**Product:** enclosed, motor-driven linear slide

**Who needs it and why**
- Builders of small assembly, dispensing and inspection machines. They fit one slide into many layouts and service it inside the finished machine.
- 1,000 slides a year, one stroke.

**Performance**
- Usable stroke 350 mm, speed 500 mm/s, reached within 0.1 s.
- Payload 25 kg lying flat; its weight may bear on one row of load screws. Payload 5 kg standing upright, held with power off.
- Repeatability ±0.02 mm.

**Size and mass**
- At most 800 mm long with motor, 110 mm wide with sensors (loose leads excluded) and 85 mm high.
- At most 7.5 kg, so that one person can place it.

**Must fit**
- Stock servo motor: 200 W, 3000 rpm, 0.64 N m rated and 1.9 N m peak, with brake. 60 mm square, 116 mm long, pilot 50 mm, four holes on a 70 mm circle, keyed shaft 14 × 30 mm.
- Load plates: four M5 screws, 50 mm along travel and 75 mm across, with a 5 mm dowel midway in each row.
- Machine tables: M5 screws from below in two rows 60 mm apart, pitch differing by machine. Two 5 mm dowels 400 mm apart, 13 mm off the centreline.

**Safety and environment**
- Dry indoor hall, 5 to 40 °C, light dust.
- A 12 mm test finger must not reach the drive. A 150 N hand on the cover must not touch moving parts.
- Signals for home and both ends. A missed end signal at full speed and load must do no damage.
- Body earthed to EN 60204-1.

**Service**
- Greasing with cover and load in place.
- Drive parts replaceable with the slide bolted down.

**Cost and maker**
- Works cost below €380 without motor.
- The maker has CNC turning and milling, grinding, sheet metal, welding and assembly. Its suppliers cast, mould, forge, extrude, plate, anodise and sell standard machine elements.

# The design

**1. What the load asks of the drive**

At 3000 rpm the motor turns 50 times a second, so 500 mm/s needs 10 mm of travel per turn. The payload, carriage and rotating parts together act as about 48 kg. Reaching 500 mm/s in 0.1 s takes 48 × 5 = 240 N plus friction. Upright, 5 kg and the carriage weigh about 56 N.

- **Toothed belt.** A 32 mm pulley moves 100 mm per turn and gives 0.64 × 2π / 0.1 = 40 N. It needs a reducer, which adds cost and backlash.
- **Ball screw, lead 10.** It gives 0.64 × 2π × 0.9 / 0.01 = 362 N rated and 1,074 N peak, driven directly. I take this one.

The cost aim decides the grade: a rolled C7 screw of 16 mm. The buyer asks for repeatability, not for absolute accuracy, so a ground screw's lead accuracy buys nothing here.

The screw spans about 500 mm between bearings. With a 13 mm core it whirls at 2.45 × (0.013 / 4) × 5,150 / 0.5² = 164 Hz, or 9,800 rpm, over three times its working speed.

**2. Where the motor goes**

Beside the body, the motor makes the slide at least 75 + 60 = 135 mm wide, and the limit is 110. In line, the length is 716 mm against 800. In line wins, and no belt is needed between motor and screw.

**3. Getting the load out of a closed body**

The load screws are 75 mm apart across the travel. A 65 mm wide lid fits between them, so the carriage reaches out through a slit on each side and rises as two wings.

The alternative is a slot in the top with a steel sealing band. The band wears and costs money, and dropped screws land on it. Each side slit is 8 mm high, less than the 12 mm finger. Dust can still drift in, which suits a dry hall only.

The load face stands at 74 mm. The lid's screw heads end at 71.2 mm.

**4. One rail under the screw**

A payload on one row of screws tips the carriage with 250 N × 37.5 mm = 9.4 N m. One long size 15 block takes 190 N m static in roll, so a second rail is not needed. The rail's screws see 250 × 30 / 7.5 = 1,000 N against a preload of 2 / (0.2 × 0.004) = 2,500 N each.

The block is the flanged type. The screws of a narrow one, about 13 mm off centre, would run into the ball nut, which has a radius of 14 mm.

The heights stack up as follows: rail seat 6, block top 30, screw axis 45, lid underside 67. The nut's round flange of 48 mm would reach 69 mm, so it has flats 40 mm apart and ends at 65.

A load on one side bends the 4 mm bridge to that wing, joined over 56 mm. Its stress is 6 × 250 × 9 / (56 × 4²) = 15 MPa, against 240 MPa yield.

**5. Screw supports**

Two angular contact bearings hold the screw at the motor end, between a housing shoulder and a retainer. At the far end a 6000 bearing slides in its bore as the screw warms.

The nut's body of 28 mm lies in a 29 mm bore and floats 0.25 mm each way on its screws. They are tightened with the carriage near the motor end, where the screw itself centres the nut. This takes up the height and side errors of seat, guide and housing.

The jaw coupling is rated 7.5 N m against 1.9 N m peak.

**6. Running past the end**

The limit switches trip 5 mm beyond the stroke, and the buffers stand 8 mm further on. At peak thrust the drive stops in 0.5² / (2 × 1,074 / 48) = 5.6 mm. That leaves 2.4 mm, or about 5 ms, for the drive to react.

If a signal is missed, 0.5 × 48 × 0.5² = 6 J goes into two polyurethane buffers. With the motor still pushing, I estimate 4.7 kN.

At the far end this force acts 36 mm above the support block's foot. Toes put its screws 26 mm from the tipping edge, so each holds 4,700 × 36 / 26 / 2 = 3.3 kN. Two dowels take the shear.

**7. The body, and how it bolts down**

The channel's section is about 1,020 mm². Over 585 mm it weighs 1.6 kg in aluminium and 4.7 kg in steel. Steel would bring the slide to about 9.5 kg, over the limit, so the body is aluminium 6063-T6.

Screw pitches differ between machines, so the underside has two slots for M5 nuts in place of fixed threads. The nuts slide in from the far end, through a notch at each lower corner of the end plate. Pockets milled into the slots would leave 26 mm near each end where a table screw finds no hold. Both end plates stop 0.5 mm above the mounting face, so only the milled base touches the machine.

**8. How it is made at 1,000 a year**

- **Base, lid, carriage:** one extrusion die each. The sections are constant, and die casting tools cost too much at this volume. Seats are milled afterwards.
- **Bearing housing and support block:** one shared extrusion in 6061-T6, cut to two lengths and machined from the foot.
- **Motor plate:** milled 6061-T6. The motor's recess and the centring bore are cut in one clamping.
- **End plate and flag:** laser cut; the flag is also bent.
- **Retainer, collars, lock nut:** C45 steel, milled or turned.
- **Switch brackets:** sawn from stock angle.
- **Bought:** rail and block, ball screw, bearings, coupling, motor, buffers, switches, nipples, leads with plugs, cable clips and fasteners.

**9. Leads**

Nothing electrical rides on the carriage, so no cable moves. Three slotted optical switches sit on brackets in a side slot, and a clip relieves each lead. An earth lug is screwed to the same slot, over a toothed washer that bites through the anodising.

**10. Assembly and service**

1. Press four dowels into the base. Lay the rail against its shoulder and tighten its screws to 2 N m.
2. Build bearings, retainer and near buffers into the housing; screw it down from above.
3. Push the screw, with the first collar on it, through the bearings; add the second collar, lock nut and set screw. A key in the screw's tail holds it.
4. Run the carriage and block on from the far end; fit support block, far buffers, far bearing and circlip.
5. Set the nut, slide in the slot nuts and fit both plates.
6. Fit the motor with its coupling; clamp the screw's hub through the housing's window.
7. Grease; fit lid, earth lead, switches and flag.

No module screw goes in from below, so drive parts change with the base bolted down. A grease gun reaches the block through an 11 mm hole in the end plate, and a pointed nozzle is meant to reach the nut through the slit.

**11. Check against the brief**

| Target | Verdict |
|---|---|
| Stroke 350 mm | Met; 360 between switches, 376 between buffers |
| 500 mm/s in 0.1 s | Met; 240 N plus friction against 362 N rated |
| 25 kg flat, on one row | Met; 9.4 of 190 N m, 15 MPa in the bridge |
| 5 kg upright, held | Thrust met; the brake's hold to be tested |
| ±0.02 mm | To be tested; the nut's order must first limit its axial play |
| 800 × 110 × 85 mm | Met; 716 × 98.5 × 75 |
| 7.5 kg | Estimated 6.4 kg; to be weighed |
| Motor and load patterns | Met; pilot 50, M5 on 70, hub bore 14; M5 at 50 × 75, 5 mm dowel holes midway |
| Table pattern | Met; the slots hold nuts along their whole length; 5 mm dowel holes 400 apart, 13 off centre |
| 12 mm finger | Met; slits 8 mm, largest hole 11 mm |
| 150 N on the cover | To be tested; estimated sag just under the 2 mm gap over the nut; if it touches, the lid must be raised |
| Home and end signals | Met; three switches |
| Missed end signal | To be tested; the stop's tipping moment on the block (200 N m static) is still to be worked out for the payload's height |
| Earthing | To be tested |
| 5 to 40 °C, light dust | To be tested; the slits are open |
| Greasing, load in place | Block met with a coupler of up to 10 mm; nut to be tested, as its nozzle rises at 22.5° towards the load plate and may be only 3 mm thick at the lid's edge; failing that, the nut's oil hole must sit nearer level |
| Service while bolted down | Met; screws reached from above or the ends, given 91 mm free beyond the far end and 130 mm behind the motor |
| Below €380 | Not costed, to be priced before release; rolled screw, shared extrusion and open slits serve it |

Weak spots still open:
- The rail screws have only 5 mm of thread in aluminium, hence the 2 N m.
- The drive has about 5 ms to act on a limit signal; its response time must be confirmed.
- The motor and its plate stand 1 mm above the load face, so a long load plate must end before them; the buyer has yet to be asked whether his do.

design.py (build123d, millimetres) builds the pieces and their assembly, and ends with product, the parts list, where each made piece names the folder of its shop programs. Its other words: bodies: what moves as one, the first standing still; joins: how the copies of a body hold; joints: a tree, each at 0 in the pose drawn; flexible: thin and springy; stops: copies that meet at the end of a range; couples: gears, screws, belts and cables; cables: drawn only; order: each copy with the way it comes from, and how far; show: about six seconds of the product at work; in_place: wound, tied or threaded where it sits; carries: the load of its use; yearly: how many are made in a year; spec: the ratings, loads, sizes and flows of such a product; drives: what moves each axis; tools: tool points with their payload; unit: two parts of one bought reducer or screw. Part 1 of 2:

FILE: design.py
"""Semi-enclosed ball screw module, stroke 350, with a 200 W servo motor in line."""
import math

from build123d import *


# ---- Main sizes: x runs from the base's far end to the motor, z up from the mounting face
LENGTH = 585
WIDTH = 75
AXIS_Z = 45  # screw and motor
CARRIAGE_X = 289
STROKE = 350
OVERRUN = 5  # from each end of the stroke to its limit switch; 8 more lie before the buffers, and the drive stops the rated load from full speed in 5.6
LEAD = 10
LEAD_IN = 0.5  # chamfer of bores and spigots
EDGE_BREAK = 0.4  # chamfer of the wings and the motor plate

# ---- Threads: pitch, clearance hole, head of the countersunk screw (ISO 10642)
PITCH = {3: 0.5, 4: 0.7, 5: 0.8}
CLEAR = {3: 3.4, 4: 4.5, 5: 5.5}
SUNK_HEAD = {3: 6.72, 4: 8.96}
TAP_RUN_OUT = 3  # pitches of core hole beyond a blind thread
M5_COUNTERBORE = 9.5
M5_SEAT = 3.5  # metal left under a sunk M5 head
M5_DEPTH = 10  # thread for the M5 screws

# ---- Base
WALL_TOP = 52
WALL = 7.5
WALL_ROUND = 4.5
EDGE_R = 0.5  # corners of the extrusions
FLOOR = 8.5
PAD_Z = 9  # milled pads under the housings
PAD_Y = 28.5
SEAT_Z = 6  # rail seat
GROOVE_PLAY = 0.1  # the rail's datum side bears on the groove's +y shoulder
SLOT_M4 = (4.2, 1.5, 7.3, 4)  # mouth, lip, width and depth of the room for an ISO 4032 M4 nut
SLOT_M5 = (5.2, 1.5, 8.3, 4.2)  # the same for a DIN 557 M5 square nut
LOW_SLOT_Z = 12.5
HIGH_SLOT_Z = 35
FOOT_SLOT = (5.2, 2, 8.3, 4.2)  # mounting slots in the milled underside, for DIN 557 M5 nuts or bar nuts of that section
FOOT_SLOT_Y = 30
LOCATING_D = 5  # two H7 holes for the machine's ISO 8734 dowels
LOCATING_PITCH = 400
FOOT_SCREW_Y = 13  # screws and dowels of the bearing housing
FOOT_SEAT = 8  # metal under the heads of the screws that hold both housings down
DOWEL_D = 4
DOWEL_L = 12
DOWEL_OUT = 4
PRESS = 0.02  # interference of a dowel in the base
SLIP = 0.03  # its play in the part that comes off it

# ---- Lid
LID_TOP = 69
LID_T = 2
LID_HALF = 32.5
LID_FLAT_HALF = 20.5
LID_STEP = 0.4  # the flat middle stands proud of the flanks
LID_EDGE_Z = 60
LID_R = 13
LID_LIP_Y = 23.5  # a lip turned in along each edge keeps it off the carriage under a hand
LID_LIP_T = 3
LID_GAP = 0.3  # at each end
LID_SCREW_END = 9
LID_SCREW_Y = 12
LID_THREAD = 7.5
LID_CORE = 17  # in the bearing housing the core hole runs out into the coupling's way

# ---- Rail 15 with one long flanged block, class H, their datum sides towards +y
RAIL_W = 15
RAIL_H = 13
RAIL_WAIST = 11
RAIL_L = 470
RAIL_X = 245  # its middle
RAIL_PITCH = 60
RAIL_HOLES = 8
RAIL_SINK = (7.5, 6)
BLOCK_H = 24
BLOCK_GAP = 4.5
BLOCK_W = 47
BLOCK_BODY_W = 32
BLOCK_FLANGE = 7
BLOCK_L = 65.4
BLOCK_STEEL_L = 48
BLOCK_HOLES = (30, 38)  # pitch along and across
BLOCK_X = -1  # its middle, from the wings' middle
BLOCK_PORT_Z = 18.5  # grease port in the middle of the far end cap, above the rail seat
GREASE_WAY_D = 11  # in the end plate: the gun reaches the block's nipple with lid and load in place

# ---- Ball screw 16 x 10 with ends for size 12 supports
SCREW_D = 16
THREAD_L = 495
JOURNAL_D = 12
JOURNAL_L = 36
JOURNAL_THREAD = 14
JOURNAL_PITCH = 1
STUB_D = 10
STUB_L = 15
TAIL_D = 10
TAIL_L = 11
TAIL_SOCKET = (5, 6)  # across flats, depth: a key holds the screw while the lock nut is tightened
CLIP_GROOVE = (9.6, 1.1)  # DIN 471
NUT_D = 28  # flanged nut to DIN 69051-5 form B
NUT_L = 57
NUT_FLANGE_D = 48
NUT_FLANGE_T = 10
NUT_FLATS = 40
NUT_PCD = 38
NUT_HOLE_ANGLE = 45  # four of its six holes are used; the other two lie level with the axis
NUT_PORT = (22.5, 23, 6.5)  # M6 oil hole in the flange's rim, facing the slit: angle above level, radius of its seat, depth
NUT_THREAD = 11.5
BEARING_W = 8
FIXED_BEARING_D = 28  # 7001
TAIL_BEARING_D = 26  # 6000

# ---- Carriage
WING_L = 68
WING_T = 7
WING_Y = 37.5  # the rows of load holes
WING_TOP = 74
WING_HOLE_PITCH = 25
WING_DOWEL = (5, 8)  # H7
BRIDGE_Z = (53.5, 57.5)  # what passes through the slit
BODY_HALF = 28.5
HUMP = (21, 63)  # half width and top of the wall over the nut
NOSE_X = 42  # seat of the nut's flange, beyond the block
BACK_X = -22  # between the wings the body ends short, and the far buffers meet it there
NUT_WAY = (29, 17)  # bore and its slot below: the nut floats within its screws' play, and is set to the screw
SHOULDER_H = 3  # a shoulder locates the block's datum side, and a rib under the nose its end; the rib takes the nut's lower screws
SHOULDER_R = 6.5
RIB_PLAY = 0.2
BLOCK_SCREW_SEAT = 53
FLAG_HOLE_PITCH = 10
FLAG_HOLE_Z = 68.5

# ---- Bearing housing, retainer, collars and lock nut
HOUSING_L = 75
HOUSING_HALF = 29.5
HOUSING_CROWN = 19.5  # half width of the face under the lid
HOUSING_CHEEK = (22.5, 13, 8.5)  # between the lid's lips: half width, where it meets the slope, radius there
HOUSING_SHOULDER_D = 24
WINDOW = (21, 60, 36, 7)  # over the lock nut, the coupling and the foot's screws: from, to, width, corner radius
WINDOW_FLOOR = -18
COUPLING_WAY_D = 32
SPIGOT_L = 3
FOOT_SCREW_X = (28, 53)
DOWEL_END = 10
RETAINER = (52, 40, 5.5)  # width, height, thickness
RETAINER_R = 16
RETAINER_SPIGOT = 2.5
RETAINER_GAP = 0.5  # off the housing, so that the screws clamp the outer rings whatever their width
RETAINER_PILOT = FIXED_BEARING_D - 0.1
RETAINER_BORE = 18
RETAINER_SCREW = 13.5
RETAINER_THREAD = 9.5
COLLAR_D = 16.5
COLLAR_L = 5
COLLAR_BREAK = 0.3
LOCK_NUT_AF = 20
LOCK_NUT_CHAMFER = 1
LOCK_NUT_D = 22.6  # over its turned corners
LOCK_NUT_L = 8
LOCK_NUT_NOSE = 1
SET_SCREW_Z = 4.5
FIT = 0.03  # play of a spigot or collar

# ---- Support block and buffers
SUPPORT_L = 14
SUPPORT_BORE = TAIL_BEARING_D + 0.01  # the outer ring slides as the screw warms
ARCH = (34, 21)  # width, height: for the rail, the grease gun, and the guide block's end in an overrun
HAUNCH_L = 20  # the legs, up to the arch's top
TOE_L = 34  # the toes run on beside the guide block and hold the support against tipping
TOE_Y = 21.5
TOE_SCREW_X = 26
SUPPORT_DOWEL_X = 7
# Rated load, carriage, screw, coupling and rotor act as 48 kg, and carry 6 J at full speed. They squeeze a pair of buffers by 5,
# or by 7.5 if the motor still pushes at its peak; 11 are free at the far end and 15 at the motor end.
OVERRUN_FORCE = 4700  # N, in that last case
BUFFER_D = 15
BUFFER_L = 20
BUFFER_STUD = 5
BUFFER_THREAD = 6.5
FAR_BUFFER_Y = 20
NEAR_BUFFER_Y = 18.5

# ---- Plates
PLATE_LIFT = 0.5  # both end above the mounting face, so that only the base bears on the machine
END_PLATE_T = 3
END_PLATE_R = 4
END_PLATE_BLEND = 1  # between each shoulder and the arch
END_NOTCH = (5.5, 16.25)  # depth from the side, top above the mounting face: the switches' nuts slide through it into the low slot
FOOT_NOTCH = (12, 6.5)  # the same at both lower corners, for the nuts of the mounting slots
END_SCREW_Y = 21
END_SCREW_Z = (-25, 8)
END_THREAD = 6.5
PLATE_T = 12
PLATE_TOP = 75
PLATE_R = 3
PLATE_BORE = 36
PLATE_SCREW = (18, 17)
RECESS_DEPTH = 3.5

# ---- Servo motor, 60 mm frame: pilot 50, four holes on PCD 70, shaft 14 x 30 with a DIN 6885 key
MOTOR_W = 60
MOTOR_L = 116
MOTOR_FLANGE = 6.5
MOTOR_FLAT = 16.5
MOTOR_CHANNEL_R = 5  # along each corner
MOTOR_BEAD = (1.2, 1)  # along both sides of each channel: diameter, distance beyond the channel's middle
MOTOR_SEAMS = (83, 86)
MOTOR_PCD = 70
MOTOR_OUTLETS = (71, 101)  # power and encoder leads
OUTLET_L = 8
OUTLET_Z = -6
CAP_SCREW_AT = (88, 17, 27.5)
PILOT_D = 50
PILOT_L = 3
SHAFT_D = 14
SHAFT_L = 30
KEY = (5, 16)
KEYWAY = (3, 2.3)  # depth in the shaft and in the hub
KEY_AT = 20  # its middle, from the motor's face
MOTOR_TORQUE = (0.64, 1.9)  # N m, rated and peak
MOTOR_RPM = 3000

# ---- Jaw coupling 30 x 35
COUPLING_D = 30
HUB_L = 11
JAW_GAP = 13
JAW_INNER = 7.5
CLAMP_Y = 11
CLAMP_SEAT = 3.5
SLIT = 1.2

# ---- Flag, slotted switches and their brackets
FLAG_W = 20
FLAG_T = 1  # it carries no load; about 20 N from the side bend it
FLAG_R = 1
FLAG_Z = (72, 57, 35)  # top, step, bottom
BEAM_Y = 49
BRACKET_LEG = 20  # angle 20 x 20 x 3
BRACKET_T = 3
BRACKET_L = 26
BRACKET_TOP = 26
BRACKET_PITCH = 14
SWITCH = (7, 13.6, 15.4)  # the fork
SWITCH_SLOT = (5, 9.2)
SWITCH_FOOT = (8, 3)
SWITCH_HOLE = (-7.5, 3.5)
SWITCH_LEAD = (20, 3)  # where the lead leaves the plug
HOME_INSIDE = 100  # from the limit at the motor end
EARTH_X = 545
EARTH_WASHER_T = 0.7
EARTH_LUG_T = 0.8

# ---- Leads
POWER_D = 6.5
ENCODER_D = 6
SWITCH_LEAD_D = 4
P_CLIP = (10, 1.2)  # width and thickness of the band that relieves each switch's lead
P_CLIP_LEG = (10, 15)  # from the lead to the screw, and to the end
P_CLIP_BEYOND = 56  # from the switch's beam
WASHER_T = 0.8
TIE_AT = (633, 103, 9.2)
TIE_BUNDLE = 16
MOTOR_PLUG = (16, 42)  # diameter, length
MOTOR_PLUG_X = 712
MOTOR_PLUG_Y = (52, 70)
SWITCH_PLUG = (10, 32)
SWITCH_PLUG_X = 432
SWITCH_PLUG_Y = (85, 74, 63)

# ---- Worked out
HOUSING_X = LENGTH - HOUSING_L
MOTOR_X = LENGTH + PLATE_T
BEARING_X = HOUSING_X - RETAINER_GAP + RETAINER_SPIGOT
SHOULDER_X = BEARING_X - COLLAR_L
LOCK_NUT_X = BEARING_X + 2 * BEARING_W + COLLAR_L
COUPLING_X = SHOULDER_X + JOURNAL_L
TAIL_X = SHOULDER_X - THREAD_L
RETAINER_X = HOUSING_X - RETAINER_GAP - RETAINER[2]
SEAT_DEPTH = BEARING_X - HOUSING_X + 2 * BEARING_W
BLOCK_TOP = SEAT_Z + BLOCK_H
BLOCK_Y = BLOCK_W / 2
BLOCK_PORT = (-BLOCK_L / 2, 0, BLOCK_PORT_Z)
RIB_X = BLOCK_X + BLOCK_L / 2 + RIB_PLAY
RIB_Z = BLOCK_TOP - SHOULDER_H
WING_OUT = WING_Y + WING_T / 2
HOUSING_TOP = LID_TOP - LID_T - AXIS_Z  # housings are drawn about the screw's axis
HOUSING_FOOT = PAD_Z - AXIS_Z
TRAVEL = (SUPPORT_L + BUFFER_L - BACK_X, RETAINER_X - BUFFER_L - NUT_FLANGE_T - NOSE_X)  # the carriage's middle, on the buffers
LIMIT_REACH = STROKE / 2 + OVERRUN + FLAG_W / 2
SWITCH_X = (sum(TRAVEL) / 2 - LIMIT_REACH, sum(TRAVEL) / 2 + LIMIT_REACH - HOME_INSIDE, sum(TRAVEL) / 2 + LIMIT_REACH)
EARTH_Y = WIDTH / 2 + EARTH_WASHER_T
P_CLIP_R = SWITCH_LEAD_D / 2 + P_CLIP[1]
P_CLIP_Z = LOW_SLOT_Z + P_CLIP_LEG[0]
P_CLIP_SEAT = WIDTH / 2 + 2 * P_CLIP[1]
BRACKET_X = SWITCH_HOLE[0] / 2  # the bracket's middle, from the beam
MOTOR_HOLE = MOTOR_PCD / 2 * math.cos(math.radians(45))
NUT_HOLE = (NUT_PCD / 2 * math.cos(math.radians(NUT_HOLE_ANGLE)), NUT_PCD / 2 * math.sin(math.radians(NUT_HOLE_ANGLE)))
NUT_PORT_OUT = Vector(0, math.cos(math.radians(NUT_PORT[0])), math.sin(math.radians(NUT_PORT[0])))
NUT_PORT_AT = Vector(NUT_FLANGE_T / 2, 0, 0) + NUT_PORT_OUT * NUT_PORT[1]
THRUST = [round(torque * 2 * math.pi * 0.9 / LEAD * 1000) for torque in MOTOR_TORQUE]

SIDES = (-1, 1)
PX, NX, PY, NY, PZ, NZ = (1, 0, 0), (-1, 0, 0), (0, 1, 0), (0, -1, 0), (0, 0, 1), (0, 0, -1)
ABOVE = (Align.CENTER, Align.CENTER, Align.MIN)
BELOW = (Align.CENTER, Align.CENTER, Align.MAX)
STANDING = (Align.CENTER, Align.MIN)


def four(x, y, z):
    """Four points about the x axis."""
    return [(x, -y, -z), (x, y, -z), (x, y, z), (x, -y, z)]


# ---- Hole patterns, each in its piece's coordinates
RAIL_XS = [(k - (RAIL_HOLES - 1) / 2) * RAIL_PITCH for k in range(RAIL_HOLES)]
HOUSING_FEET = [(x, s * FOOT_SCREW_Y, HOUSING_FOOT) for x in FOOT_SCREW_X for s in SIDES]
HOUSING_SUNK_HOLES = [(x, y, WINDOW_FLOOR) for x, y, _ in HOUSING_FEET]
HOUSING_DOWELS = [(DOWEL_END, FOOT_SCREW_Y, HOUSING_FOOT), (HOUSING_L - DOWEL_END, -FOOT_SCREW_Y, HOUSING_FOOT)]
HOUSING_LID_HOLES = [(HOUSING_L - LID_SCREW_END, s * LID_SCREW_Y, HOUSING_TOP) for s in SIDES]
HOUSING_RETAINER_HOLES = four(0, RETAINER_SCREW, RETAINER_SCREW)
HOUSING_PLATE_HOLES = four(HOUSING_L, *PLATE_SCREW)
SUPPORT_FEET = [(TOE_SCREW_X, s * TOE_Y, HOUSING_FOOT) for s in SIDES]
SUPPORT_DOWELS = [(SUPPORT_DOWEL_X, s * TOE_Y, HOUSING_FOOT) for s in SIDES]
SUPPORT_LID_HOLES = [(LID_SCREW_END, s * LID_SCREW_Y, HOUSING_TOP) for s in SIDES]
SUPPORT_BUFFER_HOLES = [(SUPPORT_L, s * FAR_BUFFER_Y, 0) for s in SIDES]
SUPPORT_END_HOLES = [(0, s * END_SCREW_Y, z) for z in END_SCREW_Z for s in SIDES]
BASE_RAIL_HOLES = [(RAIL_X + x, 0, SEAT_Z) for x in RAIL_XS]
BASE_FOOT_HOLES = [(start + x, y, PAD_Z) for start, feet in ((HOUSING_X, HOUSING_FEET), (0, SUPPORT_FEET)) for x, y, _ in feet]
BASE_DOWELS = [(start + x, y, PAD_Z) for start, dowels in ((HOUSING_X, HOUSING_DOWELS), (0, SUPPORT_DOWELS)) for x, y, _ in dowels]
BASE_LOCATING_HOLES = [((LENGTH + e * LOCATING_PITCH) / 2, FOOT_SCREW_Y, 0) for e in SIDES]
LID_HOLES = [(x, s * LID_SCREW_Y, LID_TOP) for x in (LID_SCREW_END, LENGTH - LID_SCREW_END) for s in SIDES]
END_PLATE_HOLES = [(-END_PLATE_T, y, AXIS_Z + z) for _, y, z in SUPPORT_END_HOLES]
GREASE_WAY = (-END_PLATE_T, 0, SEAT_Z + BLOCK_PORT_Z)
PLATE_SUNK_HOLES = four(PLATE_T, *PLATE_SCREW)
PLATE_MOTOR_HOLES = four(PLATE_T, MOTOR_HOLE, MOTOR_HOLE)
RETAINER_HOLES = four(0, RETAINER_SCREW, RETAINER_SCREW)
RETAINER_BUFFER_HOLES = [(0, s * NEAR_BUFFER_Y, 0) for s in SIDES]
WING_HOLES = [(e * WING_HOLE_PITCH, s * WING_Y, WING_TOP) for s in SIDES for e in SIDES]
WING_DOWELS = [(0, s * WING_Y, WING_TOP) for s in SIDES]
WING_FLAG_HOLES = {s: [(e * FLAG_HOLE_PITCH / 2, s * WING_OUT, FLAG_HOLE_Z) for e in SIDES] for s in SIDES}
BLOCK_TAPS = [(e * BLOCK_HOLES[0] / 2, s * BLOCK_HOLES[1] / 2, BLOCK_H) for s in SIDES for e in SIDES]
BLOCK_SCREWS = [(BLOCK_X + x, y, BLOCK_SCREW_SEAT) for x, y, _ in BLOCK_TAPS]
NUT_SCREWS = [(x, y, AXIS_Z + z) for x, y, z in four(NOSE_X, *NUT_HOLE)]
BRACKET_SLOT_HOLES = [(e * BRACKET_PITCH / 2, BRACKET_TOP - LOW_SLOT_Z, BRACKET_T) for e in SIDES]
BRACKET_TAPS = [(SWITCH_HOLE[0] - BRACKET_X, 0, BEAM_Y - WIDTH / 2 + s * SWITCH_HOLE[1]) for s in SIDES]
SWITCH_SCREWS = [(SWITCH_HOLE[0], s * SWITCH_HOLE[1], SWITCH_FOOT[1]) for s in SIDES]
CAP_SCREWS = [(CAP_SCREW_AT[0], y, z) for a, b in [CAP_SCREW_AT[1:]] for y, z in ((a, b), (-b, a), (-a, -b), (b, -a))]


# ---- Features that many pieces share; each starts on a face that looks along `out`
def mouths(points, out):
    return Locations(*[Plane(p, z_dir=out).location for p in points])


def drill(points, out, d, depth):
    with mouths(points, out):
        Cylinder(d / 2, depth, align=BELOW, mode=Mode.SUBTRACT)


def core_depth(m, depth):
    return depth + TAP_RUN_OUT * PITCH[m]


def tap(points, out, m, depth, core=None):
    """A blind thread with its core hole."""
    drill(points, out, m, depth)
    drill(points, out, m - PITCH[m], core or core_depth(m, depth))


def countersink(points, out, d, wide):
    with mouths(points, out):
        Cone(d / 2, wide / 2, (wide - d) / 2, align=BELOW, mode=Mode.SUBTRACT)


def bore(point, out, d, depth):
    """A fitting bore with its lead-in."""
    drill([point], out, d, depth)
    countersink([point], out, d, d + 2 * LEAD_IN)


def dowel_holes(points):
    """Reamed in a housing's foot, so that it lifts off the base's dowels."""
    for point in points:
        bore(point, NZ, DOWEL_D + SLIP, DOWEL_OUT + 1)
    drill(points, NZ, DOWEL_D - 0.2, DOWEL_OUT + 2)


def rod(point, out, d, length):
    with mouths([point], out):
        Cylinder(d / 2, length, align=ABOVE)


def spigot(point, out, d, length):
    """A round boss with its lead-in."""
    rod(point, out, d, length - LEAD_IN)
    with mouths([Vector(point) + Vector(out) * length], out):
        Cone(d / 2, d / 2 - LEAD_IN, LEAD_IN, align=BELOW)


def corners_at(sketch, *points):
    """The sketch's corners at these points and at their mirror images."""
    return [v for v in sketch.vertices() if any(math.hypot(abs(v.X) - y, v.Y - z) < 0.01 for y, z in points)]


# ---- Sections, across y and up z; `stock` is what an extrusion leaves on the faces that are milled
def t_slot(mouth, lip, wide, deep):
    with BuildSketch() as slot:
        Rectangle(mouth, lip, align=STANDING)
        with Locations((0, lip)):
            Rectangle(wide, deep, align=STANDING)
    return slot.sketch


def base_section(stock=0, sole_stock=0):
    half = WIDTH / 2
    mouth, lip, wide, deep = FOOT_SLOT
    with BuildSketch() as section:
        with Locations((0, -sole_stock)):
            Rectangle(WIDTH, WALL_TOP + sole_stock, align=STANDING)
        with Locations((0, FLOOR)):
            Rectangle(WIDTH - 2 * WALL, WALL_TOP, align=STANDING, mode=Mode.SUBTRACT)
        with Locations((0, FLOOR)):
            Rectangle(2 * PAD_Y, PAD_Z + stock - FLOOR, align=STANDING)
        with Locations((-GROOVE_PLAY / 2, SEAT_Z + stock)):
            Rectangle(RAIL_W + GROOVE_PLAY - 2 * stock, PAD_Z, align=STANDING, mode=Mode.SUBTRACT)
        for s in SIDES:
            add(Location((s * half, LOW_SLOT_Z), s * 90) * t_slot(*SLOT_M4), mode=Mode.SUBTRACT)
            add(Location((s * half, HIGH_SLOT_Z), s * 90) * t_slot(*SLOT_M5), mode=Mode.SUBTRACT)
            add(Location((s * FOOT_SLOT_Y, -sole_stock)) * t_slot(mouth, lip + sole_stock, wide, deep), mode=Mode.SUBTRACT)
        outside = [v for v in section.vertices() if abs(v.X) > half - 0.01 and 0.01 < v.Y < WALL_TOP - 0.01 or v.Y < -0.01]
        fillet(outside + corners_at(section, (half - WALL, WALL_TOP), (half - WALL, FLOOR)), EDGE_R)
        fillet(corners_at(section, (half, WALL_TOP)), WALL_ROUND)
        if not sole_stock:
            chamfer(corners_at(section, (half, 0)), EDGE_BREAK)
    return section.sketch


def lid_outline(top):
    """The arch of the lid's flanks, and all under it down to the walls."""
    with BuildSketch() as outline:
        with BuildLine():
            Polyline((LID_HALF, LID_EDGE_Z), (LID_HALF, WALL_TOP), (-LID_HALF, WALL_TOP), (-LID_HALF, LID_EDGE_Z))
            RadiusArc((-LID_HALF, LID_EDGE_Z), (-LID_FLAT_HALF, top), LID_R)
            Line((-LID_FLAT_HALF, top), (LID_FLAT_HALF, top))
            RadiusArc((LID_FLAT_HALF, top), (LID_HALF, LID_EDGE_Z), LID_R)
        make_face()
    return outline.sketch


def lid_section():
    arch = lid_outline(LID_TOP - LID_STEP)
    with BuildSketch() as section:
        add(arch)
        add(offset(arch, LID_STEP - LID_T, kind=Kind.INTERSECTION, mode=Mode.PRIVATE), mode=Mode.SUBTRACT)
        with Locations(*[(s * (LID_LIP_Y + LID_HALF) / 2, LID_EDGE_Z) for s in SIDES]):
            Rectangle(LID_HALF - LID_LIP_Y, LID_LIP_T, align=STANDING)
        add(arch, mode=Mode.INTERSECT)
        with Locations((0, LID_TOP - LID_STEP)):
            Trapezoid(2 * LID_FLAT_HALF, LID_STEP, 45, align=STANDING)
        with Locations((0, LID_EDGE_Z)):
            Rectangle(WIDTH, LID_TOP, align=STANDING, mode=Mode.INTERSECT)
        fillet(section.vertices().group_by(Axis.Y)[0] + corners_at(section, (LID_LIP_Y, LID_EDGE_Z + LID_LIP_T)), EDGE_R)
    return section.sketch


def carriage_section(stock=0):
    wing_in = WING_Y - WING_T / 2
    slope = HUMP[1] - BRIDGE_Z[1]
    with BuildSketch() as section:
        with BuildLine():
            Polyline((0, RIB_Z), (BODY_HALF, RIB_Z), (BODY_HALF, BRIDGE_Z[0]), (WING_OUT, BRIDGE_Z[0]), (WING_OUT, WING_TOP + stock),
                     (wing_in, WING_TOP + stock), (wing_in, BRIDGE_Z[1]), (HUMP[0], BRIDGE_Z[1]), (HUMP[0] - slope, HUMP[1]), (0, HUMP[1]), close=True)
        make_face()
        mirror(about=Plane.YZ)
        fillet(corners_at(section, (wing_in, BRIDGE_Z[1]), (WING_OUT, BRIDGE_Z[0])), EDGE_R)
        with Locations((0, AXIS_Z)):
            Circle(NUT_WAY[0] / 2, mode=Mode.SUBTRACT)
        Rectangle(NUT_WAY[1], AXIS_Z, align=STANDING, mode=Mode.SUBTRACT)
    return section.sketch


def block_seat():
    """The guide block's room in the carriage's underside, open at the back and towards -y."""
    with BuildSketch() as seat:
        with Locations((RIB_X, BLOCK_Y)):
            Rectangle(2 * WING_L, WIDTH, align=Align.MAX)
        fillet(seat.vertices().group_by(Axis.X)[-1].sort_by(Axis.Y)[-1], SHOULDER_R)
    return seat.sketch


def housing_section(stock=0):
    """One profile for the bearing housing and the support block: it stands on the base's pads and carries the lid's flat middle."""
    half, (cheek, neck, blend) = HOUSING_HALF, HOUSING_CHEEK
    with BuildSketch() as section:
        Polygon((0, HOUSING_FOOT - stock), (half, HOUSING_FOOT - stock), (half, neck - (half - cheek)), (cheek, neck), (cheek, HOUSING_TOP - (cheek - HOUSING_CROWN)),
                (HOUSING_CROWN - stock, HOUSING_TOP + stock), (0, HOUSING_TOP + stock), align=None)
        mirror(about=Plane.YZ)
        fillet(corners_at(section, (cheek, neck)), blend)
    return section.sketch


def plate_outline():
    with BuildSketch() as outline:
        with Locations((0, PLATE_LIFT - AXIS_Z)):
            Rectangle(WIDTH, PLATE_TOP - PLATE_LIFT, align=STANDING)
        fillet(outline.vertices().group_by(Axis.Y)[-1], PLATE_R)
    return outline.sketch


def end_plate_outline():
    with BuildSketch() as outline:
        with Locations((0, PLATE_LIFT)):
            Rectangle(WIDTH, LID_EDGE_Z - PLATE_LIFT, align=STANDING)
        fillet(outline.vertices().group_by(Axis.Y)[-1], END_PLATE_R)
        add(lid_outline(LID_TOP))
        fillet(corners_at(outline, (LID_HALF, LID_EDGE_Z)), END_PLATE_BLEND)
        for s, (deep, top) in ((1, END_NOTCH), (1, FOOT_NOTCH), (-1, FOOT_NOTCH)):
            with Locations((s * WIDTH / 2, 0)):
                RectangleRounded(2 * deep, 2 * top, EDGE_R, mode=Mode.SUBTRACT)
        fillet(outline.vertices().group_by(Axis.Y)[0], EDGE_R)
    return outline.sketch


def retainer_outline():
    with BuildSketch() as outline:
        RectangleRounded(RETAINER[0], RETAINER[1], RETAINER_R)
    return outline.sketch


def along_x(section, start, length):
    extrude(Plane.YZ.offset(start) * section, amount=length, dir=PX)


# ---- Made pieces
def make_base():
    with BuildPart() as base:
        along_x(base_section(), 0, LENGTH)
        drill(BASE_RAIL_HOLES, PZ, 4, SEAT_Z)  # tapped through
        drill(BASE_DOWELS, PZ, DOWEL_D - PRESS, DOWEL_L - DOWEL_OUT)
        drill(BASE_DOWELS, PZ, DOWEL_D - 0.2, PAD_Z)  # the core hole lets the air out
        drill(BASE_FOOT_HOLES, PZ, 5, PAD_Z)  # tapped through
        drill(BASE_LOCATING_HOLES, NZ, LOCATING_D, PAD_Z)
    return base.part


def make_lid():
    with BuildPart() as lid:
        along_x(lid_section(), LID_GAP, LENGTH - 2 * LID_GAP)
        drill(LID_HOLES, PZ, CLEAR[4], LID_T)
    return lid.part


def make_carriage():
    with BuildPart() as carriage:
        along_x(carriage_section(), -WING_L / 2, WING_L / 2 + NOSE_X)
        with Locations(*[(WING_L / 2, s * (BODY_HALF + WING_OUT / 2), 0) for s in SIDES]):  # the wings end short of the nose
            Box(NOSE_X, WING_OUT, WING_TOP, align=(Align.MIN, Align.CENTER, Align.MIN), mode=Mode.SUBTRACT)
        with Locations((BACK_X, 0, 0)):
            Box(WING_L, 2 * BODY_HALF, WING_TOP, align=(Align.MAX, Align.CENTER, Align.MIN), mode=Mode.SUBTRACT)
        extrude(block_seat(), amount=BLOCK_TOP, dir=PZ, mode=Mode.SUBTRACT)
        rim = Pos(0, 0, RIB_Z) * block_seat().wire()
        chamfer(carriage.edges().filter_by(lambda e: rim.distance_to(e @ 0.5) < 0.01), LEAD_IN)
        uprights = carriage.edges().filter_by(Axis.Z).filter_by(lambda e: abs(e.center().Y) > WING_OUT - 0.01)
        chamfer(carriage.edges().group_by(Axis.Z)[-1] + uprights, EDGE_BREAK)
        countersink([(NOSE_X, 0, AXIS_Z)], PX, NUT_WAY[0], NUT_WAY[0] + 2 * LEAD_IN)
        tap(NUT_SCREWS, PX, 5, NUT_THREAD)
        drill(BLOCK_SCREWS, PZ, CLEAR[5], BLOCK_SCREW_SEAT - BLOCK_TOP)
        drill(BLOCK_SCREWS, NZ, M5_COUNTERBORE, HUMP[1] - BLOCK_SCREW_SEAT)
        tap(WING_HOLES, PZ, 5, M5_DEPTH)
        drill(WING_DOWELS, PZ, *WING_DOWEL)
        drill(WING_DOWELS, PZ, WING_DOWEL[0] - 0.2, WING_DOWEL[1] + 1)
        for s in SIDES:
            drill(WING_FLAG_HOLES[s], (0, s, 0), 3, WING_T)  # tapped through
    return carriage.part


def make_bearing_housing():
    start, end, wide, corner = WINDOW
    with BuildPart() as housing:
        along_x(housing_section(), 0, HOUSING_L)
        spigot((HOUSING_L, 0, 0), PX, PLATE_BORE - FIT, SPIGOT_L)
        drill([(0, 0, 0)], NX, HOUSING_SHOULDER_D, HOUSING_L)
        bore((0, 0, 0), NX, FIXED_BEARING_D, SEAT_DEPTH)
        bore((HOUSING_L + SPIGOT_L, 0, 0), PX, COUPLING_WAY_D, HOUSING_L + SPIGOT_L - end + corner)
        with BuildSketch(Plane.XY.offset(WINDOW_FLOOR)):
            with Locations(((start + end) / 2, 0)):
                RectangleRounded(end - start, wide, corner)
        extrude(amount=HOUSING_TOP - WINDOW_FLOOR, mode=Mode.SUBTRACT)
        tap(HOUSING_RETAINER_HOLES, NX, 4, RETAINER_THREAD)
        tap(HOUSING_PLATE_HOLES, PX, 5, M5_DEPTH)
        drill(HOUSING_FEET, NZ, CLEAR[5], FOOT_SEAT)
        drill(HOUSING_SUNK_HOLES, PZ, M5_COUNTERBORE, WINDOW_FLOOR - HOUSING_FOOT - FOOT_SEAT)
        tap(HOUSING_LID_HOLES, PZ, 4, LID_THREAD, core=LID_CORE)
        dowel_holes(HOUSING_DOWELS)
    return housing.part


def make_support_block():
    with BuildPart() as block:
        along_x(housing_section(), 0, TOE_L)
        with Locations((SUPPORT_L, 0, HOUSING_FOOT + ARCH[1]), (HAUNCH_L, 0, HOUSING_FOOT + FOOT_SEAT)):  # two steps down to the toes
            Box(TOE_L, WIDTH, LID_TOP, align=(Align.MIN, Align.CENTER, Align.MIN), mode=Mode.SUBTRACT)
        with Locations((0, 0, HOUSING_FOOT)):
            Box(TOE_L, *ARCH, align=(Align.MIN, Align.CENTER, Align.MIN), mode=Mode.SUBTRACT)
        bore((0, 0, 0), NX, SUPPORT_BORE, SUPPORT_L)
        tap(SUPPORT_BUFFER_HOLES, PX, 4, BUFFER_THREAD)
        tap(SUPPORT_END_HOLES, NX, 3, END_THREAD)
        drill(SUPPORT_FEET, NZ, CLEAR[5], FOOT_SEAT)
        dowel_holes(SUPPORT_DOWELS)
        tap(SUPPORT_LID_HOLES, PZ, 4, LID_THREAD)
    return block.part


def make_motor_plate():
    with BuildPart() as plate:
        along_x(plate_outline(), 0, PLATE_T)
        chamfer(plate.edges().group_by(Axis.X)[0] + plate.edges().group_by(Axis.X)[-1], EDGE_BREAK)
        bore((0, 0, 0), NX, PLATE_BORE, PLATE_T)
        bore((PLATE_T, 0, 0), PX, PILOT_D, RECESS_DEPTH)  # H7, for the pilot of a 60 mm servo motor
        drill(PLATE_SUNK_HOLES, PX, CLEAR[5], PLATE_T)
        drill(PLATE_SUNK_HOLES, PX, M5_COUNTERBORE, PLATE_T - M5_SEAT)
        drill(PLATE_MOTOR_HOLES, PX, 5, PLATE_T)  # tapped through
    return plate.part


def make_end_plate():
    with BuildPart() as plate:
        along_x(end_plate_outline(), -END_PLATE_T, END_PLATE_T)
        drill(END_PLATE_HOLES, NX, CLEAR[3], END_PLATE_T)
        countersink(END_PLATE_HOLES, NX, CLEAR[3], SUNK_HEAD[3])
        drill([GREASE_WAY], NX, GREASE_WAY_D, END_PLATE_T)
    return plate.part


def make_retainer():
    thick = RETAINER[2]
    with BuildPart() as retainer:
        along_x(retainer_outline(), 0, thick)
        spigot((thick, 0, 0), PX, RETAINER_PILOT, RETAINER_SPIGOT)
        drill([(0, 0, 0)], NX, RETAINER_BORE, thick)
        drill([(thick + RETAINER_SPIGOT, 0, 0)], PX, HOUSING_SHOULDER_D, RETAINER_SPIGOT)  # it bears on the outer ring only
        drill(RETAINER_HOLES, NX, CLEAR[4], thick)
        countersink(RETAINER_HOLES, NX, CLEAR[4], SUNK_HEAD[4])
        drill(RETAINER_BUFFER_HOLES, NX, 4, thick)  # tapped through
    return retainer.part


def make_collar():
    with BuildPart() as collar:
        Cylinder(COLLAR_D / 2, COLLAR_L, align=ABOVE)
        Hole((JOURNAL_D + FIT) / 2)
        chamfer(collar.edges().filter_by(GeomType.CIRCLE), COLLAR_BREAK)
    return collar.part


def make_lock_nut():
    with BuildPart() as nut:
        with Locations((0, 0, LOCK_NUT_NOSE)):
            Cylinder(LOCK_NUT_D / 2, LOCK_NUT_L - LOCK_NUT_NOSE, align=ABOVE)
        chamfer(nut.edges().filter_by(GeomType.CIRCLE).sort_by(Axis.Z)[-1], LOCK_NUT_CHAMFER)
        with BuildSketch():
            RegularPolygon(LOCK_NUT_AF / 2, 6, major_radius=False)
        extrude(amount=LOCK_NUT_L, mode=Mode.INTERSECT)
        Cylinder(COLLAR_D / 2, LOCK_NUT_NOSE, align=ABOVE)
        Hole(JOURNAL_D / 2)  # M12 x 1
        drill([(0, LOCK_NUT_AF / 2, SET_SCREW_Z)], PY, 3, LOCK_NUT_AF / 2)  # for the set screw
    return nut.part


def make_flag():
    top, step, bottom = FLAG_Z
    inner, outer = BEAM_Y - FLAG_T / 2, BEAM_Y + FLAG_T / 2
    with BuildPart() as flag:
        with BuildSketch(Plane.YZ) as section:
            Polygon((WING_OUT, top), (WING_OUT, step - FLAG_T), (inner, step - FLAG_T), (inner, bottom), (outer, bottom), (outer, step),
                    (WING_OUT + FLAG_T, step), (WING_OUT + FLAG_T, top), align=None)
            fillet(corners_at(section, (WING_OUT + FLAG_T, step), (inner, step - FLAG_T)), FLAG_T)
            fillet(corners_at(section, (WING_OUT, step - FLAG_T), (outer, step)), 2 * FLAG_T)
        extrude(amount=FLAG_W / 2, both=True)
        fillet(flag.edges().filter_by(Axis.Y).group_by(Axis.Z)[0] + flag.edges().filter_by(Axis.Y).group_by(Axis.Z)[-1], FLAG_R)
        drill(WING_FLAG_HOLES[1], NY, CLEAR[3], FLAG_T)
    return flag.part


def make_switch_bracket():
    """The leg along y lies on the base's side, and the leg along z carries the switch."""
    with BuildPart() as bracket:
        with BuildSketch(Plane.YZ):
            Rectangle(BRACKET_LEG, BRACKET_T, align=Align.MIN)
            Rectangle(BRACKET_T, BRACKET_LEG, align=Align.MIN)
        extrude(amount=BRACKET_L / 2, both=True)
        drill(BRACKET_SLOT_HOLES, PZ, CLEAR[4], BRACKET_T)
        drill(BRACKET_TAPS, NY, 3, BRACKET_T)  # tapped through
    return bracket.part


# ---- Bought: guide
def rail_section(play=0):
    w, n, h = RAIL_W / 2 + play, RAIL_WAIST / 2 + play, RAIL_H
    with BuildSketch() as section:
        Polygon((0, 0), (w - 0.4, 0), (w, 0.4), (w, h * 0.4), (n, h * 0.55), (n, h * 0.68), (w, h * 0.8), (w, h - 0.6 + play), (w - 0.6, h + play), (0, h + play), align=None)
        mirror(about=Plane.YZ)
    return section.sketch


def make_rail():
    with BuildPart() as rail:
        along_x(rail_section(), -RAIL_L / 2, RAIL_L)
        tops = [(x, 0, RAIL_H) for x in RAIL_XS]
        drill(tops, PZ, CLEAR[4], RAIL_H)
        drill(tops, PZ, *RAIL_SINK)
    return rail.part


def make_guide_block():
    with BuildPart() as block:
        with Locations((0, 0, BLOCK_H)):
            Box(BLOCK_STEEL_L, BLOCK_BODY_W, BLOCK_H - BLOCK_GAP, align=BELOW)
            Box(BLOCK_STEEL_L, BLOCK_W, BLOCK_FLANGE, align=BELOW)
        chamfer(block.edges().filter_by(Axis.X).group_by(Axis.Z)[-1], 0.4)
        with Locations((0, 0, BLOCK_GAP)):  # end caps with their wipers
            Box(BLOCK_L, BLOCK_BODY_W - 1, BLOCK_H - BLOCK_GAP - 1, align=ABOVE)
        extrude(Plane.YZ * rail_section(0.05), amount=BLOCK_L, both=True, mode=Mode.SUBTRACT)
        drill(BLOCK_TAPS, PZ, 5, BLOCK_FLANGE)
        drill([BLOCK_PORT], NX, 4, 5)
    return block.part


def make_block_nipple():
    with BuildPart() as nipple:
        with BuildSketch():
            RegularPolygon(3, 6, major_radius=False)
        extrude(amount=2.5)
        spigot((0, 0, 0), NZ, 4, 4)
        with BuildSketch(Plane.XZ):
            with Locations((0, 2.5)):
                Polygon((0, 0), (1.4, 0), (1.4, 1.2), (2, 2), (2, 2.6), (1.1, 3.5), (0.5, 3.5), (0.5, 3), (0, 3), align=None)
        revolve(axis=Axis.Z)
    return nipple.part


def make_nut_nipple():
    """DIN 3405 A: a pointed nozzle meets its funnel through the slit."""
    with BuildPart() as nipple:
        with BuildSketch():
            RegularPolygon(3.5, 6, major_radius=False)
        extrude(amount=3)
        spigot((0, 0, 0), NZ, 6, 5.5)
        countersink([(0, 0, 3)], PZ, 1.5, 5.5)
    return nipple.part


# ---- Bought: screw, bearings and coupling
def make_ball_screw():
    """Its shoulder at the fixed bearings is the origin."""
    with BuildPart() as screw:
        rod((0, 0, 0), NX, SCREW_D, THREAD_L)  # the ball thread, at its major diameter
        chamfer(screw.edges().filter_by(GeomType.CIRCLE), 0.8)
        spigot((0, 0, 0), PX, JOURNAL_D, JOURNAL_L)
        spigot((JOURNAL_L, 0, 0), PX, STUB_D, STUB_L)
        spigot((-THREAD_L, 0, 0), NX, TAIL_D, TAIL_L)
        for x, d, wide in ((JOURNAL_L - JOURNAL_THREAD - 1.5, JOURNAL_D - 1.4, 1.5), (-THREAD_L - BEARING_W - CLIP_GROOVE[1], *CLIP_GROOVE)):  # run-out and circlip groove
            with BuildSketch(Plane.YZ.offset(x)):
                Circle(SCREW_D / 2)
                Circle(d / 2, mode=Mode.SUBTRACT)
            extrude(amount=wide, mode=Mode.SUBTRACT)
        with BuildSketch(Plane.YZ.offset(-THREAD_L - TAIL_L)):
            RegularPolygon(TAIL_SOCKET[0] / 2, 6, major_radius=False)
        extrude(amount=TAIL_SOCKET[1], mode=Mode.SUBTRACT)
    return screw.part


def make_ball_nut():
    """The face of its flange that seats on the carriage is the origin."""
    with BuildPart() as nut:
        with BuildSketch(Plane.YZ):
            Circle(NUT_FLANGE_D / 2)
            Rectangle(NUT_FLANGE_D, NUT_FLATS, mode=Mode.INTERSECT)
        extrude(amount=NUT_FLANGE_T)
        spigot((0, 0, 0), NX, NUT_D - 0.02, NUT_L - NUT_FLANGE_T)
        drill([(NUT_FLANGE_T, 0, 0)], PX, SCREW_D, NUT_L)
        drill([(NUT_FLANGE_T, 0, 0)], PX, SCREW_D + 6, 1)  # seats of the wipers
        drill([(NUT_FLANGE_T - NUT_L, 0, 0)], NX, SCREW_D + 6, 1)
        drill(four(NUT_FLANGE_T, *NUT_HOLE) + [(NUT_FLANGE_T, s * NUT_PCD / 2, 0) for s in SIDES], PX, CLEAR[5], NUT_FLANGE_T)
        drill([NUT_PORT_AT], -NUT_PORT_OUT, 2 * NUT_FLANGE_T, NUT_FLANGE_D)  # the oil hole's seat, its thread, and its way to the balls
        drill([NUT_PORT_AT], NUT_PORT_OUT, 6, NUT_PORT[2])
        drill([NUT_PORT_AT], NUT_PORT_OUT, 3, NUT_PORT[1])
    return nut.part


def bearing_ring(inside, outside):
    with BuildPart() as ring:
        Cylinder(outside / 2, BEARING_W, align=ABOVE)
        Hole(inside / 2)
        chamfer(ring.edges().filter_by(GeomType.CIRCLE), 0.3)
    return ring.part


def make_fixed_inner_ring():
    return bearing_ring(JOURNAL_D, 17.1)


def make_fixed_outer_ring():
    with BuildPart() as ring:
        add(bearing_ring(17.2, FIXED_BEARING_D))  # one with its balls and seals, which stand back from the faces
        drill([(0, 0, 0)], NZ, 23, 0.4)
        drill([(0, 0, BEARING_W)], PZ, 23, 0.4)
    return ring.part


def make_tail_inner_ring():
    return bearing_ring(TAIL_D, 15.1)


def make_tail_outer_ring():
    with BuildPart() as ring:
        add(bearing_ring(15.2, TAIL_BEARING_D))  # one with its balls and seals
        drill([(0, 0, 0)], NZ, 21, 0.4)
        drill([(0, 0, BEARING_W)], PZ, 21, 0.4)
    return ring.part


def make_circlip():
    inner, lug, back, gap, lug_w = CLIP_GROOVE[0] / 2, 3.3, 1.8, 2.4, 3
    across = (gap + lug_w) / 2
    with BuildPart() as ring:
        with BuildSketch():
            with Locations((0, 0.2 * back)):
                Circle(inner + 0.8 * back)
            with Locations(*[(s * across, -0.6 * inner) for s in SIDES]):
                Rectangle(lug_w, inner + lug, align=(Align.CENTER, Align.MAX))
            Circle(inner + lug, mode=Mode.INTERSECT)
            Circle(inner, mode=Mode.SUBTRACT)
            Rectangle(gap, inner + 2 * lug, align=(Align.CENTER, Align.MAX), mode=Mode.SUBTRACT)
            with Locations(*[(s * across, -6) for s in SIDES]):
                Circle(0.75, mode=Mode.SUBTRACT)  # for the pliers
        extrude(amount=1)
    return ring.part


def sectors(inner, angles, span):
    """Jaws, or a spider's legs."""
    reach = COUPLING_D * math.tan(math.radians(span / 2))
    with BuildSketch() as section:
        for angle in angles:
            Polygon((0, 0), (COUPLING_D, -reach), (COUPLING_D, reach), align=None, rotation=angle)
        Circle(COUPLING_D / 2, mode=Mode.INTERSECT)
        Circle(inner, mode=Mode.SUBTRACT)
    return section.sketch


def coupling_hub(d, keyed):
    """Its back lies on x = 0, its jaws point to +x, and its slit lies on +y."""
    with BuildPart() as hub:
        rod((0, 0, 0), PX, COUPLING_D, HUB_L)
        chamfer(hub.edges().filter_by(GeomType.CIRCLE).sort_by(Axis.X)[0], LEAD_IN)
        along_x(sectors(JAW_INNER, (90, 270), 45), HUB_L, JAW_GAP - 1.5)
        bore((0, 0, 0), NX, d, HUB_L)
        Box(HUB_L, COUPLING_D, SLIT, align=(Align.MIN, Align.MIN, Align.CENTER), mode=Mode.SUBTRACT)
        if keyed:
            Box(HUB_L, d / 2 + KEYWAY[1], KEY[0], align=(Align.MIN, Align.MAX, Align.CENTER), mode=Mode.SUBTRACT)
        seat = [(HUB_L / 2, CLAMP_Y, CLAMP_SEAT)]
        drill(seat, NZ, 5.9, COUPLING_D)
        drill(seat, PZ, CLEAR[3], CLAMP_SEAT)
        drill(seat, PZ, 3, COUPLING_D)
    return hub.part


def make_screw_hub():
    return coupling_hub(STUB_D, False)


def make_motor_hub():
    return coupling_hub(SHAFT_D, True)


def make_spider():
    with BuildPart() as spider:
        rod((0, 0, 0), PX, 2 * JAW_INNER - 0.4, JAW_GAP)
        along_x(sectors(JAW_INNER - 0.5, (45, 135, 225, 315), 45), 1.5, JAW_GAP - 3)
        drill([(0, 0, 0)], NX, STUB_D + 1, JAW_GAP)
    return spider.part


# ---- Bought: motor
def motor_profile():
    """A square with a channel along each corner, through which a key reaches the flange's screws."""
    half, rib = MOTOR_W / 2, MOTOR_HOLE - MOTOR_CHANNEL_R
    with BuildSketch() as section:
        with BuildLine():
            Polyline((0, 0), (half, 0), (half, MOTOR_FLAT), (half - 2, rib), (MOTOR_HOLE, rib))
            RadiusArc((MOTOR_HOLE, rib), (rib, MOTOR_HOLE), MOTOR_CHANNEL_R)
            Polyline((rib, MOTOR_HOLE), (rib, half - 2), (MOTOR_FLAT, half), (0, half), (0, 0))
        make_face()
        fillet(corners_at(section, (half, MOTOR_FLAT), (MOTOR_FLAT, half), (half - 2, rib), (rib, half - 2)), 1.5)
        mirror(about=Plane.YZ)
        mirror(about=Plane.XZ)
    return section.sketch

def make_motor():
    """Its mounting face is the origin; stator, brake and encoder lie inside."""
    with BuildPart() as motor:
        along_x(motor_profile(), MOTOR_FLANGE, MOTOR_L - MOTOR_FLANGE)
        chamfer(motor.faces().sort_by(Axis.X)[-1].edges(), 0.8)
        bead = (MOTOR_HOLE + MOTOR_BEAD[1], MOTOR_HOLE - MOTOR_CHANNEL_R)
        with mouths(four(MOTOR_FLANGE, *bead) + four(MOTOR_FLANGE, *reversed(bead)), PX):
            Cylinder(MOTOR_BEAD[0] / 2, MOTOR_L - MOTOR_FLANGE - 1, align=ABOVE)
        seam = motor_profile() - offset(motor_profile(), -0.4, mode=Mode.PRIVATE)
        for x in (MOTOR_FLANGE, *MOTOR_SEAMS):
            extrude(Plane.YZ.offset(x) * seam, amount=0.4, dir=PX, mode=Mode.SUBTRACT)
        with BuildSketch(Plane.YZ):
            RectangleRounded(MOTOR_W, MOTOR_W, 4.5)
        extrude(amount=MOTOR_FLANGE)
        spigot((0, 0, 0), NX, PILOT_D - 0.02, PILOT_L)
        drill(four(0, MOTOR_HOLE, MOTOR_HOLE), NX, CLEAR[5], MOTOR_FLANGE)
        drill(CAP_SCREWS, NX, 5.6, 4)  # notches for the rear cap's screws
        for x in MOTOR_OUTLETS:  # moulded outlets of the leads
            with Locations((x, MOTOR_W / 2, OUTLET_Z)):
                Box(16, 4, 18, align=(Align.CENTER, Align.MIN, Align.CENTER))
            spigot((x, MOTOR_W / 2, OUTLET_Z), PY, 11, OUTLET_L)
        drill([(-PILOT_L, 0, 0)], NX, SHAFT_D + 0.1, MOTOR_L - 10)
        drill([(14, 0, 0)], NX, 30.6, 36.2)  # room of the rotor
    return motor.part


def make_motor_shaft():
    with BuildPart() as shaft:
        spigot((0, 0, 0), NX, SHAFT_D, SHAFT_L)
        rod((0, 0, 0), PX, SHAFT_D, MOTOR_L - 14)
        rod((14.1, 0, 0), PX, 30, 36)  # rotor
        with BuildSketch(Plane.XY.offset(SHAFT_D / 2 - KEYWAY[0])):
            with Locations((-KEY_AT, 0)):
                SlotOverall(KEY[1], KEY[0])
        extrude(amount=KEY[0], mode=Mode.SUBTRACT)
    return shaft.part


def make_motor_cap_screw():
    with BuildPart() as screw:
        Cylinder(2.5, 2.4, align=ABOVE)
        fillet(screw.edges().filter_by(GeomType.CIRCLE).sort_by(Axis.Z)[-1], 1)
        hexagon_socket(2.4, 2, 1.2)  # the head only: the screw comes fitted in the motor
    return screw.part


def make_key():
    with BuildPart() as key:
        with BuildSketch():
            SlotOverall(KEY[1], KEY[0])
        extrude(amount=KEY[0])
        chamfer(key.edges().group_by(Axis.Z)[0] + key.edges().group_by(Axis.Z)[-1], 0.3)
    return key.part


# ---- Bought: buffers, switches and leads
def make_buffer_stud():
    with BuildPart() as stud:
        Cylinder(BUFFER_D / 2, 1, align=ABOVE)
        spigot((0, 0, 0), NZ, 4, BUFFER_STUD)
    return stud.part


def make_buffer():
    with BuildPart() as pad:
        rod((0, 0, 1), PZ, BUFFER_D, BUFFER_L - 1)
        fillet(pad.edges().filter_by(GeomType.CIRCLE).sort_by(Axis.Z)[-1], 1)
    return pad.part


def make_switch():
    """Its mounting face, under the beam, is the origin."""
    long, wide, high = SWITCH
    with BuildPart() as switch:
        Box(long, wide, high, align=ABOVE)
        chamfer(switch.edges().filter_by(Axis.X).group_by(Axis.Z)[-1], 1)
        with Locations((0, 0, high)):
            Box(long, *SWITCH_SLOT, align=BELOW, mode=Mode.SUBTRACT)
        with Locations((-long / 2, 0, 0)):
            Box(SWITCH_FOOT[0], wide, SWITCH_FOOT[1], align=(Align.MAX, Align.CENTER, Align.MIN))
        drill(SWITCH_SCREWS, PZ, CLEAR[3], SWITCH_FOOT[1])
        with Locations((long / 2, 0, SWITCH_LEAD[1])):  # socket
            Box(6, wide, 2 * SWITCH_LEAD[1], align=(Align.MIN, Align.CENTER, Align.CENTER))
        extrude(Plane.YZ.offset(long / 2 + 1) * switch_plug_section(), amount=5, dir=PX, mode=Mode.SUBTRACT)
    return switch.part


def switch_plug_section():
    """Two cut corners key it."""
    with BuildSketch() as section:
        with Locations((0, SWITCH_LEAD[1])):
            Rectangle(11.6, 4.4)
        chamfer(section.vertices().group_by(Axis.Y)[-1], 1)
    return section.sketch


def make_switch_connector():
    start = SWITCH[0] / 2 + 1
    with BuildPart() as plug:
        along_x(switch_plug_section(), start, SWITCH_LEAD[0] - start)
    return plug.part


def round_plug(d, length, pins):
    """A keyed cable plug with a coupling ring; its lead enters at the origin."""
    with BuildPart() as plug:
        with BuildSketch(Plane.XY):
            Polygon((0, 0), (length, 0), (length, 0.5 * d), (0.7 * length, 0.5 * d), (0.7 * length, 0.42 * d), (0.62 * length, 0.42 * d), (0.62 * length, 0.5 * d),
                    (0.25 * length, 0.5 * d), (0, 0.36 * d), align=None)
        revolve(axis=Axis.X)
        drill([(length, 0, 0)], PX, 0.7 * d, 0.2 * length)
        with Locations((length, 0, 0.35 * d)):
            Box(0.2 * length, 0.12 * d, 0.16 * d, align=(Align.MAX, Align.CENTER, Align.CENTER))  # key
        with Locations(Plane.YZ.offset(0.8 * length)):
            with PolarLocations(0.18 * d, pins):
                Cylinder(0.04 * d, 0.15 * length, align=ABOVE)
    return plug.part


def make_power_plug():
    return round_plug(*MOTOR_PLUG, 6)


def make_encoder_plug():
    return round_plug(*MOTOR_PLUG, 7)


def make_switch_plug():
    return round_plug(*SWITCH_PLUG, 4)


def make_earth_lug():
    with BuildPart() as lug:
        with BuildSketch():
            Circle(4.25)
            Rectangle(8, 3.4, align=(Align.MIN, Align.CENTER))
            Circle(2.15, mode=Mode.SUBTRACT)
        extrude(amount=EARTH_LUG_T)
        rod((7, 0, 2), PX, 4, 5)
    return lug.part


def make_cable_clip():
    """Its lead runs along y."""
    wide, thick = P_CLIP
    with BuildPart() as clip:
        with BuildSketch(Plane.XZ):
            Rectangle(P_CLIP_LEG[1], 2 * thick, align=Align.MIN)  # two legs screwed shut, drawn as one
            with Locations((0, P_CLIP_R)):
                Circle(P_CLIP_R)
                Circle(SWITCH_LEAD_D / 2, mode=Mode.SUBTRACT)
        extrude(amount=wide / 2, both=True)
        fillet(clip.edges().filter_by(Axis.Z).group_by(Axis.X)[-1], 0.4 * wide)
        drill([(P_CLIP_LEG[0], 0, 0)], NZ, 4.4, 2 * thick)
    return clip.part


def make_cable_tie():
    with BuildPart() as tie:
        rod((-1.8, 0, 0), PX, TIE_BUNDLE + 2.4, 3.6)
        with Locations((0, -TIE_BUNDLE / 2, 0)):
            Box(6, 4.6, 6, align=(Align.CENTER, Align.MAX, Align.CENTER))
        drill([(-3, 0, 0)], NX, TIE_BUNDLE, 6)
    return tie.part


# ---- Bought: fasteners
def hexagon_socket(top, across, depth):
    with BuildSketch(mode=Mode.PRIVATE) as socket:
        RegularPolygon(across / 2, 6, major_radius=False)
    extrude(Plane.XY.offset(top) * socket.sketch, amount=depth, dir=NZ, mode=Mode.SUBTRACT)


def cap_screw(m, length):
    """ISO 4762."""
    head, key = {3: (5.5, 2.5), 4: (7, 3), 5: (8.5, 4)}[m]
    with BuildPart() as screw:
        Cylinder(head / 2, m, align=ABOVE)
        chamfer(screw.edges().filter_by(GeomType.CIRCLE).sort_by(Axis.Z)[-1], m / 10)
        spigot((0, 0, 0), NZ, m, length)
        hexagon_socket(m, key, 0.55 * m)
    return screw.part


def button_screw(m, length):
    """ISO 7380."""
    head, high, key = {3: (5.7, 1.65, 2), 4: (7.6, 2.2, 2.5)}[m]
    with BuildPart() as screw:
        with BuildSketch(Plane.XZ):
            with BuildLine():
                Polyline((0.65 * key, high), (0, high), (0, 0), (head / 2, 0), (head / 2, 0.15 * high))
                RadiusArc((head / 2, 0.15 * high), (0.65 * key, high), -0.55 * head)
            make_face()
        revolve(axis=Axis.Z)
        spigot((0, 0, 0), NZ, m, length)
        hexagon_socket(high, key, 0.6 * high)
    return screw.part


def sunk_screw(m, length):
    """ISO 10642."""
    high = (SUNK_HEAD[m] - m) / 2
    with BuildPart() as screw:
        Cone(m / 2, SUNK_HEAD[m] / 2, high, align=BELOW)
        spigot((0, 0, 0), NZ, m, length)
        hexagon_socket(0, {3: 2, 4: 2.5}[m], 0.7 * high)
    return screw.part


def make_set_screw():
    """M3 x 4; its brass tip bears on the origin."""
    with BuildPart() as screw:
        rod((0, 0, 0.7), PZ, 3, 3.3)
        chamfer(screw.edges().filter_by(GeomType.CIRCLE), 0.3)
        rod((0, 0, 0), PZ, 1.4, 0.7)
        hexagon_socket(4, 1.5, 1.2)
    return screw.part


def make_slot_nut():
    """ISO 4032 M4."""
    with BuildPart() as nut:
        with BuildSketch():
            RegularPolygon(3.5, 6, major_radius=False)
            Circle(2, mode=Mode.SUBTRACT)
        extrude(amount=3.2)
    return nut.part


def make_washer():
    """ISO 7089 M4."""
    with BuildPart() as washer:
        Cylinder(4.5, WASHER_T, align=ABOVE)
        Hole(2.15)
    return washer.part


def make_toothed_washer():
    """DIN 6797 A 4.3: it bites through the anodising."""
    with BuildPart() as washer:
        with BuildSketch():
            Circle(4)
            Circle(2.15, mode=Mode.SUBTRACT)
            with PolarLocations(4, 8):
                Rectangle(1.6, 1, mode=Mode.SUBTRACT)
        extrude(amount=EARTH_WASHER_T)  # 0.5 thick with twisted teeth, drawn flat as tightened
    return washer.part


def make_dowel():
    with BuildPart() as pin:
        Cylinder(DOWEL_D / 2, DOWEL_L, align=ABOVE)
        chamfer(pin.edges().filter_by(GeomType.CIRCLE), 0.4)
    return pin.part


def at(point, out=PZ, shift=(0, 0, 0), x_dir=None):
    """The place of a part whose z axis points along `out`."""
    return Plane(Vector(point) + Vector(shift), x_dir=x_dir, z_dir=out).location


if __name__ == "__main__":
    CAR = (CARRIAGE_X, 0, 0)
    HOUSING = (HOUSING_X, 0, AXIS_Z)
    ON_AXIS = (0, 0, AXIS_Z)
    FAR_BUFFERS = [at(p, PX, ON_AXIS) for p in SUPPORT_BUFFER_HOLES]
    NEAR_BUFFERS = [at(p, NX, (RETAINER_X, 0, AXIS_Z)) for p in RETAINER_BUFFER_HOLES]
    BLOCK = (CARRIAGE_X + BLOCK_X, 0, SEAT_Z)
    NUT = (CARRIAGE_X + NOSE_X, 0, AXIS_Z)
    SWITCHES = [Location((x, BEAM_Y, BRACKET_TOP)) for x in SWITCH_X]
    BRACKETS = [at((x + BRACKET_X, WIDTH / 2, BRACKET_TOP), PY, x_dir=PX) for x in SWITCH_X]
    BRACKET_XS = [x + BRACKET_X + p[0] for x in SWITCH_X for p in BRACKET_SLOT_HOLES]
    CLIP_XS = [x + P_CLIP_BEYOND for x in SWITCH_X]
    SLOT_SEATS = [(x, WIDTH / 2 + BRACKET_T, LOW_SLOT_Z) for x in BRACKET_XS] + [(x, P_CLIP_SEAT + WASHER_T, LOW_SLOT_Z) for x in CLIP_XS]
    HUBS = [Location((COUPLING_X, 0, AXIS_Z)), Location((COUPLING_X + 2 * HUB_L + JAW_GAP, 0, AXIS_Z)) * Rot(X=90) * Rot(Z=180)]
    FIXED = [at((BEARING_X + k * BEARING_W, 0, AXIS_Z), PX) for k in range(2)]
    TAIL = at((TAIL_X, 0, AXIS_Z), NX)
    m4x12, m5x12, m5x16, m5x20, m5x30 = cap_screw(4, 12), cap_screw(5, 12), cap_screw(5, 16), cap_screw(5, 20), cap_screw(5, 30)
    m3x6, m3x10, m4x6, m4x8 = cap_screw(3, 6), cap_screw(3, 10), cap_screw(4, 6), cap_screw(4, 8)
    assembly = Compound(children=[
        Location((0, 0, 0)) * make_base(),  # Base-1
        Location((0, 0, 0)) * make_lid(),  # Lid-1
        Location((0, 0, 0)) * make_end_plate(),  # End plate-1
